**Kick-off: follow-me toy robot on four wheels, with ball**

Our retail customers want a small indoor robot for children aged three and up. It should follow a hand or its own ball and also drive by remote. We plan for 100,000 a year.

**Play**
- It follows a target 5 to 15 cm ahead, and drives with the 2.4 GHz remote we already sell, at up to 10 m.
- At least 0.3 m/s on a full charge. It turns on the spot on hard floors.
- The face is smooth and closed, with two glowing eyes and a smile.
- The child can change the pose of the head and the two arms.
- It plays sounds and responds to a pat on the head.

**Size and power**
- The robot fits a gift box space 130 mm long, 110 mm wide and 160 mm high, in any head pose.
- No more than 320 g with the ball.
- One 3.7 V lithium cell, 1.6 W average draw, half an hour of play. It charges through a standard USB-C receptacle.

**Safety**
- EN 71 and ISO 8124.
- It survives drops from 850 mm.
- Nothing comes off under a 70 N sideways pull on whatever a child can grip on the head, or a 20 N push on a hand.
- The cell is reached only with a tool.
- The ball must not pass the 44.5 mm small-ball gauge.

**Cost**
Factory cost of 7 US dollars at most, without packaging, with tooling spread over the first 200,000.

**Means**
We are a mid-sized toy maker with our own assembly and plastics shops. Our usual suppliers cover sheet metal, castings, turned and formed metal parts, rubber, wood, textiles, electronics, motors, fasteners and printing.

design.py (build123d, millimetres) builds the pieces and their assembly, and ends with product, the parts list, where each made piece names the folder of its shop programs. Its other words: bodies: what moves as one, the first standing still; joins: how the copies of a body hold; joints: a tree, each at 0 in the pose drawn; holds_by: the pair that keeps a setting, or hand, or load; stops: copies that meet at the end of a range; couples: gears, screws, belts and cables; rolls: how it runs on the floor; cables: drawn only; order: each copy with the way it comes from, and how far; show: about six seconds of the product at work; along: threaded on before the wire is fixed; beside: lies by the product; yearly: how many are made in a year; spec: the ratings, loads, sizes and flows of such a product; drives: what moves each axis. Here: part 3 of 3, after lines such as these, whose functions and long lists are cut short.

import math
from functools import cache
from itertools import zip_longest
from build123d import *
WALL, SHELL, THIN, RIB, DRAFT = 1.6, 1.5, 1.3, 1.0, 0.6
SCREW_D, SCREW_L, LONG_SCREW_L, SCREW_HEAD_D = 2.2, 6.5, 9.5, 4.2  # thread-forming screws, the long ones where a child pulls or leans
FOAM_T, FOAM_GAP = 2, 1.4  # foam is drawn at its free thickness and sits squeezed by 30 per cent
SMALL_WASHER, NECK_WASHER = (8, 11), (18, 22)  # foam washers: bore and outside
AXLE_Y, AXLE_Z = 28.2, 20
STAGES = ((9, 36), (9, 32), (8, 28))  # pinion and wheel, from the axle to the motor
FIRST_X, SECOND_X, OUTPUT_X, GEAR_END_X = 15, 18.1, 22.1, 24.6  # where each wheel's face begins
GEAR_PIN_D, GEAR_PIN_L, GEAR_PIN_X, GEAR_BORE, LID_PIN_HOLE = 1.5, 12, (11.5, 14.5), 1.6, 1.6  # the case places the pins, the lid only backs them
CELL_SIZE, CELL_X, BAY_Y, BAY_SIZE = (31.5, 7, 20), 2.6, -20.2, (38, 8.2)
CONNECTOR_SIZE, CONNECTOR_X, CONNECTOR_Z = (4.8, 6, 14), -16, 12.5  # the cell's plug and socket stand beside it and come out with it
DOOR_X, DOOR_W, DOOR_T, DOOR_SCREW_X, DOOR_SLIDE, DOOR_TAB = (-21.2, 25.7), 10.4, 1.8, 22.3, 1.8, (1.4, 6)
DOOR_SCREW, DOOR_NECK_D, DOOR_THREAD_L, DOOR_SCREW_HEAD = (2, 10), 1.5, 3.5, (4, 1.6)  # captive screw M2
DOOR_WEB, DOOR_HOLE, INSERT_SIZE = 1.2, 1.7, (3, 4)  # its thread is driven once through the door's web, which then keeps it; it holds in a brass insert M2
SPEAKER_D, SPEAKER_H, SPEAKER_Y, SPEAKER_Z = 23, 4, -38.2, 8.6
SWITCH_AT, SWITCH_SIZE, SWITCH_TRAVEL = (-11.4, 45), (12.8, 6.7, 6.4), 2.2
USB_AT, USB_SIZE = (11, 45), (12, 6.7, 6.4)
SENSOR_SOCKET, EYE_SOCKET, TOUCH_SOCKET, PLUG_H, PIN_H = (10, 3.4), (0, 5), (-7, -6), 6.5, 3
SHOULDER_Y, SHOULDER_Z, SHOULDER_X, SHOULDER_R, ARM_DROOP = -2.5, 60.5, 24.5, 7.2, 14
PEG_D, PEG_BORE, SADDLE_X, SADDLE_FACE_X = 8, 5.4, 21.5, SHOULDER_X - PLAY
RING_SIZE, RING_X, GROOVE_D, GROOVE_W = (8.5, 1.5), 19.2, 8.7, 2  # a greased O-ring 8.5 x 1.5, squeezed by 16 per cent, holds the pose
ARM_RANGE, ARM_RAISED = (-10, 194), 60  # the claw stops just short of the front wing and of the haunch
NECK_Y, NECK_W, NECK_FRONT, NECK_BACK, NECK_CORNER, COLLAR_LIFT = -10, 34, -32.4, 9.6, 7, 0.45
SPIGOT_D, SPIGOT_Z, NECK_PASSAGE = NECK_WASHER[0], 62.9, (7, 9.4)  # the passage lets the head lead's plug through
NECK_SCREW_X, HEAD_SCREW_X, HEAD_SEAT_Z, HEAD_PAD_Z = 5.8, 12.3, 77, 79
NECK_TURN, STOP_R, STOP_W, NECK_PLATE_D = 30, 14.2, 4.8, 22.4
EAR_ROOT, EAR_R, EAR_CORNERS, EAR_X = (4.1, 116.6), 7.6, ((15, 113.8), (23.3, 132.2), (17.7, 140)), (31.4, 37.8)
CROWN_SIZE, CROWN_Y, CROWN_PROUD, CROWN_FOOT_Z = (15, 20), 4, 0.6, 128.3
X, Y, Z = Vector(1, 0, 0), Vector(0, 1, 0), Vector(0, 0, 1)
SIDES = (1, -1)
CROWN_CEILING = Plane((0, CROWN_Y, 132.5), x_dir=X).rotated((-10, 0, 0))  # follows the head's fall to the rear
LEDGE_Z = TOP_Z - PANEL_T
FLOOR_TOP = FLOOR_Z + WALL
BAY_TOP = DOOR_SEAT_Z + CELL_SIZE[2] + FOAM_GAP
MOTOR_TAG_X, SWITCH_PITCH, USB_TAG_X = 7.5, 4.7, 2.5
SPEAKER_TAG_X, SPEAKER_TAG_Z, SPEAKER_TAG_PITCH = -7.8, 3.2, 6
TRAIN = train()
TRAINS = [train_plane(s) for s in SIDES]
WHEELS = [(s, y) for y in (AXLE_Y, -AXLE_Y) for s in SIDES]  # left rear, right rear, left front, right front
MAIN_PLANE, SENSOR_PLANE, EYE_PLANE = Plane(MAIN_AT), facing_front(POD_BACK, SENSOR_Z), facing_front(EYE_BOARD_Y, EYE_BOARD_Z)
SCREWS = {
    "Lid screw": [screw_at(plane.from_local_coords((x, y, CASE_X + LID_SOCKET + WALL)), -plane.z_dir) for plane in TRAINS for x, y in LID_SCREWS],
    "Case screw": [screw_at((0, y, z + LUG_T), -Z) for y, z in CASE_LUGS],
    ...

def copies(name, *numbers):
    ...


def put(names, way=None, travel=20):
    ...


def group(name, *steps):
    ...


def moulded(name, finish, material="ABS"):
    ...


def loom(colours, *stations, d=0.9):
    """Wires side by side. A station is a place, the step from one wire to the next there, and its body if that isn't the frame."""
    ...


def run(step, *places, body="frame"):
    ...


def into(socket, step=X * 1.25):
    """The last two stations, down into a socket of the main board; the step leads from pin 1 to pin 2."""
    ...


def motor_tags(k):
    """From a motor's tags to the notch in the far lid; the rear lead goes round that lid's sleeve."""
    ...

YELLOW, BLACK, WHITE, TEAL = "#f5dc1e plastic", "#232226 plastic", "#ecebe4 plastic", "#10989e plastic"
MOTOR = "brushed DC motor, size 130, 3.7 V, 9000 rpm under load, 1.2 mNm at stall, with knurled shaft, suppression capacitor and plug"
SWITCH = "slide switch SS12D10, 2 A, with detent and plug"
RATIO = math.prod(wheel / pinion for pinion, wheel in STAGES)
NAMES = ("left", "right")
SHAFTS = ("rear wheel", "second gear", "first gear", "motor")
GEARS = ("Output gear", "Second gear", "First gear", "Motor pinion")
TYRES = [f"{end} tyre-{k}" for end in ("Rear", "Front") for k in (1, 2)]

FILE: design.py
eye_plug, nose_plug, touch_plug = EYE_PLANE.from_local_coords((*EYE_SOCKET, -PIN_H)), SENSOR_PLANE.from_local_coords((*SENSOR_SOCKET, -PIN_H)), EYE_PLANE.from_local_coords((TOUCH_SOCKET[0] + 0.625, TOUCH_SOCKET[1], -PIN_H))
tag_z = FLOOR_TOP + SWITCH_SIZE[2] + 3.5

product = {
    "name": "Follow-me toy robot on four wheels, with ball",
    "yearly": 100000,
    "pieces": {
        **dict(moulded(n, YELLOW) for n in ("Body shell", "Head shell", "Head back shell")),
        **dict(moulded(n, BLACK) for n in ("Chassis", "Shoulder panel", "Deck insert", "Sensor pods", "Axle retainer", "Cell door", "Left arm", "Right arm", "Neck collar", "Neck plate",
                                           "Left ear", "Right ear", "Ear cover", "Crown insert", "Wheel", "Gear case", "Gear case lid")),
        **dict(moulded(n, WHITE, "acetal (POM)") for n in GEARS),
        **dict([moulded("Face panel", "clear", "PC"), moulded("Face mask", "#08080a plastic"), moulded("Eye diffuser", "#3a9be8 plastic", "PS"), moulded("Light baffle", WHITE), moulded("Rear tyre", TEAL, "TPE"),
                moulded("Front tyre", TEAL, "HDPE"), moulded("Ball", "#e4e020 plastic", "HDPE")]),
        "Half axle": {"folder": "half_axle", "material": "bolt steel 23MnB4", "finish": "nickel"},
        "Foam pad": {"folder": "foam_pad", "material": "foam", "finish": "dark grey plastic"},
        **{n: {"folder": n.lower().replace(" ", "_"), "material": "FR4", "finish": "green plastic"} for n in ("Main board", "Sensor board", "Eye board")},
        **{n: {"bought": f"TAPPING {SCREW_D}x{LONG_SCREW_L if n in ('Retainer screw', 'Chin screw', 'Ear screw') else SCREW_L}"} for n in SCREWS},
        "Door screw": {"bought": "captive pan head screw M2x10, necked to 1.5, with 3.5 of thread", "finish": "zinc steel", "material": "steel",
                       "threads": [{"male": True, "d": DOOR_SCREW[0], "pitch": 0.4, "from": (0, 0, DOOR_THREAD_L - DOOR_SCREW[1]), "to": (0, 0, -DOOR_SCREW[1])}]},
        "Door insert": {"bought": f"INSERT M{DOOR_SCREW[0]}x{INSERT_SIZE[1]}"},
        "Shoulder ring": {"bought": "ORING {}x{}".format(*RING_SIZE)},
        "Gear pin": {"bought": f"ISO2338 {GEAR_PIN_D}x{GEAR_PIN_L}"},
        **{f"{n} washer": {"bought": "polyurethane foam washer {}x{}x{}".format(*size, FOAM_T) + backing, "material": "foam", "finish": "dark grey plastic"}
           for n, size, backing in (("Neck", NECK_WASHER, ""), ("Speaker", SMALL_WASHER, ", self-adhesive"))},
        "Motor": {"bought": MOTOR, "finish": "zinc steel", "grams": 15},
        "Motor rotor": {"bought": MOTOR, "finish": "steel", "grams": 0.9},
        "Cell": {"bought": "lithium pouch cell 702030, 3.7 V 0.4 Ah, 2 A, with protection board and thermistor", "finish": "aluminium", "grams": 8},  # the thermistor acts on the cell's own board
        "Cell connector": {"bought": "keyed wire-to-wire connector, 2 poles at 2 mm, 2 A", "finish": "white plastic", "grams": 0.4},
        "Speaker": {"bought": "speaker 23 mm, 8 ohm 0.5 W, with plug", "finish": "zinc steel", "grams": 3},
        "Power switch": {"bought": SWITCH, "finish": "zinc steel", "grams": 1.2},
        "Switch knob": {"bought": SWITCH, "finish": "black plastic", "grams": 0.1},
        "Charge socket": {"bought": "USB-C charge socket, 5 V, with 5k1 resistors and plug", "finish": "zinc steel", "grams": 1},
        "Infrared emitter": {"bought": "infrared LED 3 mm, 940 nm, 20 mA", "finish": "#1c2030 plastic", "grams": 0.1},
        "Infrared receiver": {"bought": "phototransistor 3 mm, 940 nm, with daylight filter", "finish": "black plastic", "grams": 0.1},
        "Touch foil": {"bought": "self-adhesive copper foil touch electrode, 10 mm", "finish": "copper", "material": "copper", "grams": 0.1},
    },
    "bodies": {
        "frame": ["Chassis-1"],
        "head": ["Neck collar-1", "Neck plate-1", "Neck washer-1", "Head shell-1", "Head back shell-1", "Face panel-1", "Face mask-1", "Eye diffuser-1", "Light baffle-1", "Left ear-1", "Right ear-1", "Crown insert-1",
                 "Ear cover-1", "Ear cover-2", "Touch foil-1", "Eye board-1", *(c for n in ("Neck screw", "Collar screw", "Head screw", "Chin screw", "Ear screw", "Face screw", "Eye board screw") for c in copies(n))],
        **{f"{n} arm": [f"{n.title()} arm-1", f"Shoulder ring-{k}"] for k, n in enumerate(NAMES, 1)},
        **{f"{n} rear wheel": [f"{p}-{k}" for p in ("Wheel", "Rear tyre", "Half axle", "Output gear")] for k, n in enumerate(NAMES, 1)},
        **{f"{n} front wheel": [f"Wheel-{k + 2}", f"Front tyre-{k}", f"Half axle-{k + 2}"] for k, n in enumerate(NAMES, 1)},
        **{f"{n} {g.lower()}": [f"{g}-{k}"] for k, n in enumerate(NAMES, 1) for g in GEARS[1:3]},
        **{f"{n} motor": [f"Motor rotor-{k}", f"Motor pinion-{k}"] for k, n in enumerate(NAMES, 1)},
        "switch knob": ["Switch knob-1"],
    },
    "joins": [
        *([f"Half axle-{k}", f"Wheel-{k}", "press"] for k in (1, 2, 3, 4)),  # on a knurl, as are the output gears and the pinions
        *([f"Rear tyre-{k}", f"Wheel-{k}", "press"] for k in (1, 2)),  # stretched over the flange into their grooves
        *([f"Front tyre-{k}", f"Wheel-{k + 2}", "snap"] for k in (1, 2)),
        *([f"Output gear-{k}", f"Half axle-{k}", "press"] for k in (1, 2)),
        *([f"Motor pinion-{k}", f"Motor rotor-{k}", "press"] for k in (1, 2)),
        *([f"Infrared {p}-{k}", "Sensor board-1", "solder"] for k in (1, 2) for p in ("emitter", "receiver")),
        *([f"Gear pin-{k}", "Gear case-1", "press"] for k in (1, 2, 3, 4)),
        ["Door insert-1", "Chassis-1", "press"],
        ["Crown insert-1", "Head shell-1", "glue"],
        ["Face panel-1", "Face mask-1", "glue"],
        *([f"Ear cover-{k}", f"{n.title()} ear-1", "glue"] for k, n in enumerate(NAMES, 1)),
        # self-adhesive
        ["Touch foil-1", "Crown insert-1", "glue"],
        ["Foam pad-1", "Chassis-1", "glue"],
        ["Speaker washer-1", "Speaker-1", "glue"],
    ],
    "joints": [
        *({"name": f"{n} {shaft}", "type": "hinge", "on": "frame", "moves": f"{n} {shaft}", "at": tuple(plane.from_local_coords(centre + Z * OUTPUT_X)), "axis": (1, 0, 0)}
          for n, plane in zip(NAMES, TRAINS) for shaft, (centre, _) in zip(SHAFTS, TRAIN)),
        *({"name": f"{n} front wheel", "type": "hinge", "on": "frame", "moves": f"{n} front wheel", "at": (s * OUTPUT_X, -AXLE_Y, AXLE_Z), "axis": (1, 0, 0)} for n, s in zip(NAMES, SIDES)),
        # Neck and shoulders are set by hand; the neck's washer holds about 70 mN m and a shoulder's ring 20, where an arm's weight asks 0.4
        {"name": "neck", "type": "hinge", "on": "frame", "moves": "head", "at": (0, NECK_Y, LEDGE_Z), "axis": (0, 0, 1), "range": (-NECK_TURN, NECK_TURN), "holds_by": ["Neck washer-1", "Shoulder panel-1"]},
        *({"name": f"{n} shoulder", "type": "hinge", "on": "frame", "moves": f"{n} arm", "at": (s * SADDLE_X, SHOULDER_Y, SHOULDER_Z), "axis": (-1, 0, 0), "range": ARM_RANGE,
           "holds_by": [f"Shoulder ring-{k}", "Body shell-1"]} for k, (n, s) in enumerate(zip(NAMES, SIDES), 1)),
        {"name": "power", "type": "slide", "on": "frame", "moves": "switch knob", "at": (*SWITCH_AT, FLOOR_TOP), "axis": (1, 0, 0), "range": (0, SWITCH_TRAVEL), "holds_by": ["Switch knob-1", "Power switch-1"]},
    ],
    "stops": [
        *({"joint": "neck", "at": s * NECK_TURN, "between": ["Neck plate-1", "Shoulder panel-1"]} for s in SIDES),
        *({"joint": f"{n} shoulder", "at": at, "between": [f"{n.title()} arm-1", "Body shell-1"]} for n in NAMES for at in ARM_RANGE),
        *({"joint": "power", "at": at, "between": ["Switch knob-1", "Power switch-1"]} for at in (0, SWITCH_TRAVEL)),
    ],
    "couples": [{"follows": f"{n} {SHAFTS[i + 1]}", "drive": f"{n} {SHAFTS[i]}", "ratio": -wheel / pinion, "between": [f"{GEARS[i + 1]}-{k}", f"{GEARS[i]}-{k}"]}
                for k, n in enumerate(NAMES, 1) for i, (pinion, wheel) in enumerate(STAGES)],
    # 0.33 mN m running and 0.9 at the bridge's current limit, through 49.8 : 1 at 75 per cent; 9,000 rpm, on a full cell, gives 180 rpm and 0.38 m/s.
    # A turn on the spot drags the hard front tyres sideways: 7 mN m a wheel, and a grip of 0.7 at the soft rear ones. The tail's skid stops a wheelie at 12 degrees.
    "drives": [{"joint": f"{n} rear wheel", "by": [f"Motor-{k}", f"Motor rotor-{k}"], "rated": 0.012, "peak": 0.033, "speed": round(9000 * 6 / RATIO)} for k, n in enumerate(NAMES, 1)],
    "rolls": {"along": (0, -1, 0), "wheels": [[f"{n} {end} wheel", f"{end.title()} tyre-{k}"] for end in ("rear", "front") for k, n in enumerate(NAMES, 1)]},
    "beside": ["Ball-1"],

    # Rails: the cell gives 3.7 V, 1.3 A at most, through a 2 A fuse and the power switch (the only stop) to the motor bridges, the amplifier, the lamps and the 3.3 V regulator (0.05 A);
    # the charge socket gives 5 V, 0.2 A to the charger. Each motor has one bridge of the DRV8847, limited to 0.45 A at a start or a reversal, a resettable fuse that a locked motor trips,
    # and its own pair. The speaker has the amplifier and its pair. The sensor loom carries 3.3 V, the emitters' switched return and both receivers' outputs;
    # the head loom the lamps' supply and switched return, 3.3 V, ground, the touch line and the charge lamp's feed. No brakes, no encoders.
    "cables": [
        *loom("red black", *motor_tags(0), *run(X, (-22.5, -12.5, 22), (-22.5, -16.5, 25), (-23.5, -15, 32), (-23, -10.8, 40), (-22, -10.5, 49), (-21, -12.5, 52)), *into("left motor")),
        *loom("red black", *motor_tags(1), *run(X, (22.5, -9.6, 39.6), (22, -11, 43.5), (21.5, -10.8, 49), (21, -12.5, 52)), *into("right motor")),
        *loom("red black", *run(Y * 2, *((x, BAY_Y, CONNECTOR_Z - z) for x, z in ((CELL_X - CELL_SIZE[0] / 2, 3.2), (CONNECTOR_X + 0.9, 2.3), (CONNECTOR_X, 0))))),
        # The leads of cell, head and foil have loops of slack: the cell comes out of its bay, and the body and the face are plugged in before they go on
        *loom("red black", *run(Y * 2, (CONNECTOR_X, BAY_Y, CONNECTOR_Z + CONNECTOR_SIZE[2]), (CONNECTOR_X + 0.6, BAY_Y, BAY_TOP + THIN)),
              *run(X, (-14, -17, 34.5), (-13.5, -11, 38), (-13.5, -9.5, 46), (-13, -4, 50), (-11.5, 4, 51), (-10.5, 9, 54.5), (-10, 4, 57), (-10.5, -7, 55), (-12.5, -13.5, 53)), *into("cell", X * 2)),
        *loom("red red", *run(X * SWITCH_PITCH, *((SWITCH_AT[0] + SWITCH_PITCH / 2, SWITCH_AT[1], tag_z + z) for z in (0, 4))),
              *run(X, (-5, 42, 31), (-4.5, 30, 38), (-5, 15, 44.5), (-5, 2, 50.5), (-5, -11, 53)), *into("switch", X * 4)),
        *loom("red black", *run(X * 2 * USB_TAG_X, *((*USB_AT, tag_z + z) for z in (0, 4))), *run(X, (5, 42, 31), (4, 30, 38), (3, 15, 44.5), (3, 2, 50.5), (3.4, -11, 53)), *into("charge", X * 2.5)),
        *loom("red black", *run(Y * SPEAKER_TAG_PITCH, *((SPEAKER_TAG_X, SPEAKER_Y, SPEAKER_Z + z) for z in (SPEAKER_TAG_Z, 6))),
              *run(Y, (-9, -41, 20), (-11, -40.5, 26), (-14, -33, 31), (-22, -25, 34), (-26.6, -23, 39), (-26.3, -23, 46), (-23.5, -23, 50.5)), *into("speaker", Y * 1.5)),
        *loom("orange black blue green", *run(X * -1.25, nose_plug, nose_plug + Vector(0.2, 4.5, 0.3)), *run(X * -0.8, (12, -39, 28), (16, -29, 32)),
              *run(Y * -0.8, (24, -23.5, 34.5), (26.8, -22.4, 41), (25, -22.4, 49)), *into("sensors", Y * -1.25), d=0.7),
        *loom("red yellow orange black white blue", *run(X * 1.25, eye_plug, eye_plug + Y * 5, body="head"),
              *run(X * 0.8, (0, 2, 109), (0, 14, 111), (0, 21, 104), (0, 18, 93), (0, 9, 87.5), (0, -4, 86), (0, NECK_Y, HEAD_PAD_Z + 1), (0, NECK_Y, SPIGOT_Z + 4), body="head"),
              *run(X * 0.8, (0, NECK_Y, SPIGOT_Z - 2.5), (0.5, -5.5, 56.5), (4, 7, 56.5), (8, 15, 52.5), (9, 22, 45), (10, 31, 36.5)), *run(Y * -0.8, (15, 38, 32)),
              *run(X * -0.8, (20, 31, 35), (20, 19, 42), (18, 6, 48.5)), *run(Z * 0.8, (14.5, -5, 49.5)), *run(X * 0.8, (12.2, -12, 53)), *into("head"), d=0.7),
        *loom("white", *run(X, touch_plug, touch_plug + Y * 4, (-8, 2, 94), (-10, 15, 94), (-11, 22, 104), (-10, 18, 114), (-9, 6, 114), (-8, -6, 112), (-6, -11, 118), (-3, -4, 123),
                            (0, CROWN_Y, CROWN_FOOT_Z), CROWN_CEILING.from_local_coords((0, 0, -0.2)), body="head"), d=0.7),
    ],
    "order": [
        put("Chassis-1"), put("Door insert-1", Z, 30), put("Foam pad-1", -Z, 25), put("Cell connector-1", -Z, 25),
        put("Speaker-1", Z, 40), put("Speaker washer-1", Z, 35), put(["Power switch-1", "Switch knob-1"], Z, 30), put("Charge socket-1", Z, 30),
        *(group(f"wheel {k}", put(f"Wheel-{k}"), put(tyre, -s * X, 10)) for k, ((s, _), tyre) in enumerate(zip(WHEELS, TYRES), 1)),
        *(step for k, s in zip((3, 4), SIDES) for step in (group(f"front axle {k}", put(f"Half axle-{k}"), put(f"@wheel {k}", s * X, 12)), put(f"@front axle {k}", Z, 45))),
        put("Axle retainer-1", Z, 30), put(copies("Retainer screw"), Z),
        group("sensors", put("Sensor board-1"), put(copies("Infrared emitter", 1, 2) + copies("Infrared receiver", 1, 2), -Y, 5), put("Sensor pods-1", -Y, 8)), put("@sensors", Z, 30),
        *(group(f"rear axle {k}", put(f"Half axle-{k}"), put(f"Output gear-{k}", s * X, 28)) for k, s in zip((1, 2), SIDES)),
        # A pinion is pressed on with the shaft's rear end on an anvil, before its motor goes into the case
        *(group(f"motor {k}", put([f"Motor-{k}", f"Motor rotor-{k}"]), put(f"Motor pinion-{k}", s * X, 10)) for k, s in zip((1, 2), SIDES)),
        group("gearbox", put("Gear case-1"), *(step for k, s in zip((1, 2), SIDES) for step in (put(copies("Gear pin", k, k + 2), s * X, 10), put(f"@motor {k}", -s * X, 45))),
              *(step for k, s in zip((1, 2), SIDES) for step in (
                  put(f"First gear-{k}", s * X, 14), put(f"Second gear-{k}", s * X, 14), put(f"@rear axle {k}", s * X, 25),
                  put(f"Gear case lid-{k}", s * X, 28), put(copies("Lid screw", 2 * k - 1, 2 * k), s * X))),
              *(put(f"@wheel {k}", s * X, 12) for k, s in zip((1, 2), SIDES))),
        put("@gearbox", Z, 45), put(copies("Case screw"), Z), put("Main board-1", Z, 15), put(copies("Board screw"), Z),
        group("face", put("Face panel-1"), put("Face mask-1", Y, 20), put("Eye diffuser-1", Y, 20), put("Light baffle-1", Y, 20), put(copies("Face screw"), Y), put("Eye board-1", Y, 30),
              put(copies("Eye board screw"), Y)),
        group("crown", put("Crown insert-1"), put("Touch foil-1", -Z, 6)),
        *(group(f"{n} ear", put(f"{n.title()} ear-1"), put(f"Ear cover-{k}", -s * X, 12)) for k, (n, s) in enumerate(zip(NAMES, SIDES), 1)),
        group("head", put("Head shell-1"), put("@left ear", X), put("@right ear", -X), put(copies("Ear screw"), -Y, 50), put("@crown", -Z, 70), put("@face", -Y, 50), put(copies("Head screw"), Y, 35)),
        group("neck", put("Shoulder panel-1"), put("Neck collar-1", Z, 10), put("Neck washer-1", -Z, 8), put("Neck plate-1", -Z, 10), put(copies("Neck screw"), -Z),
              put("Head back shell-1", Z, 10), put(copies("Collar screw"), Z, 35)),
        *(group(f"{n} arm", put(f"{n.title()} arm-1"), put(f"Shoulder ring-{k}", -s * X, 8)) for k, (n, s) in enumerate(zip(NAMES, SIDES), 1)),
        group("body", put("Body shell-1"), put("Deck insert-1", Z, 15), put(copies("Deck screw"), -Z, 35), *(put(f"@{n} arm", Z, 22) for n in NAMES), put("@neck", Z, 20), put(copies("Panel screw"), -Z, 50),
              put("@head", -Y, 70), put(copies("Chin screw"), Y, 55)),
        put("@body", Z, 45), put(copies("Body screw"), -Z, 35),
        put("Cell-1", -Z, 25), {"put": ["Cell door-1"], "path": [(DOOR_SLIDE - 0.15, 0, 0), (0, 0, -12)]}, put("Door screw-1", -Z),
        put("Ball-1", -Y),
    ],
    "show": [
        {"move": {"power": SWITCH_TRAVEL}, "seconds": 0.3},
        {"light": True, "seconds": 0.3},
        {"move": {"roll": -90}, "seconds": 1.2},
        {"move": {"neck": NECK_TURN}, "seconds": 0.5},
        {"move": {"neck": -NECK_TURN}, "seconds": 0.8},
        {"move": {"neck": 0}, "seconds": 0.5},
        {"move": {"roll": 15, "left shoulder": ARM_RAISED, "right shoulder": ARM_RAISED}, "seconds": 1.5},
        {"move": {"roll": 0, "left shoulder": 0, "right shoulder": 0}, "seconds": 1},
    ],
    "spec": {"grams": 236, "volts": 3.7, "watts": 1.6, "run_hours": 0.5, "use": "toy", "drop_mm": 850,
             "loads": [{"on": "Left ear-1", "newtons": 70, "way": (1, 0, 0), "at": (EAR_X[0] + 3, 18, 135)},  # a child's pull on an ear's tip, and a push on a claw against its stop
                       {"joint": "left shoulder", "newtons": 20}]},
}
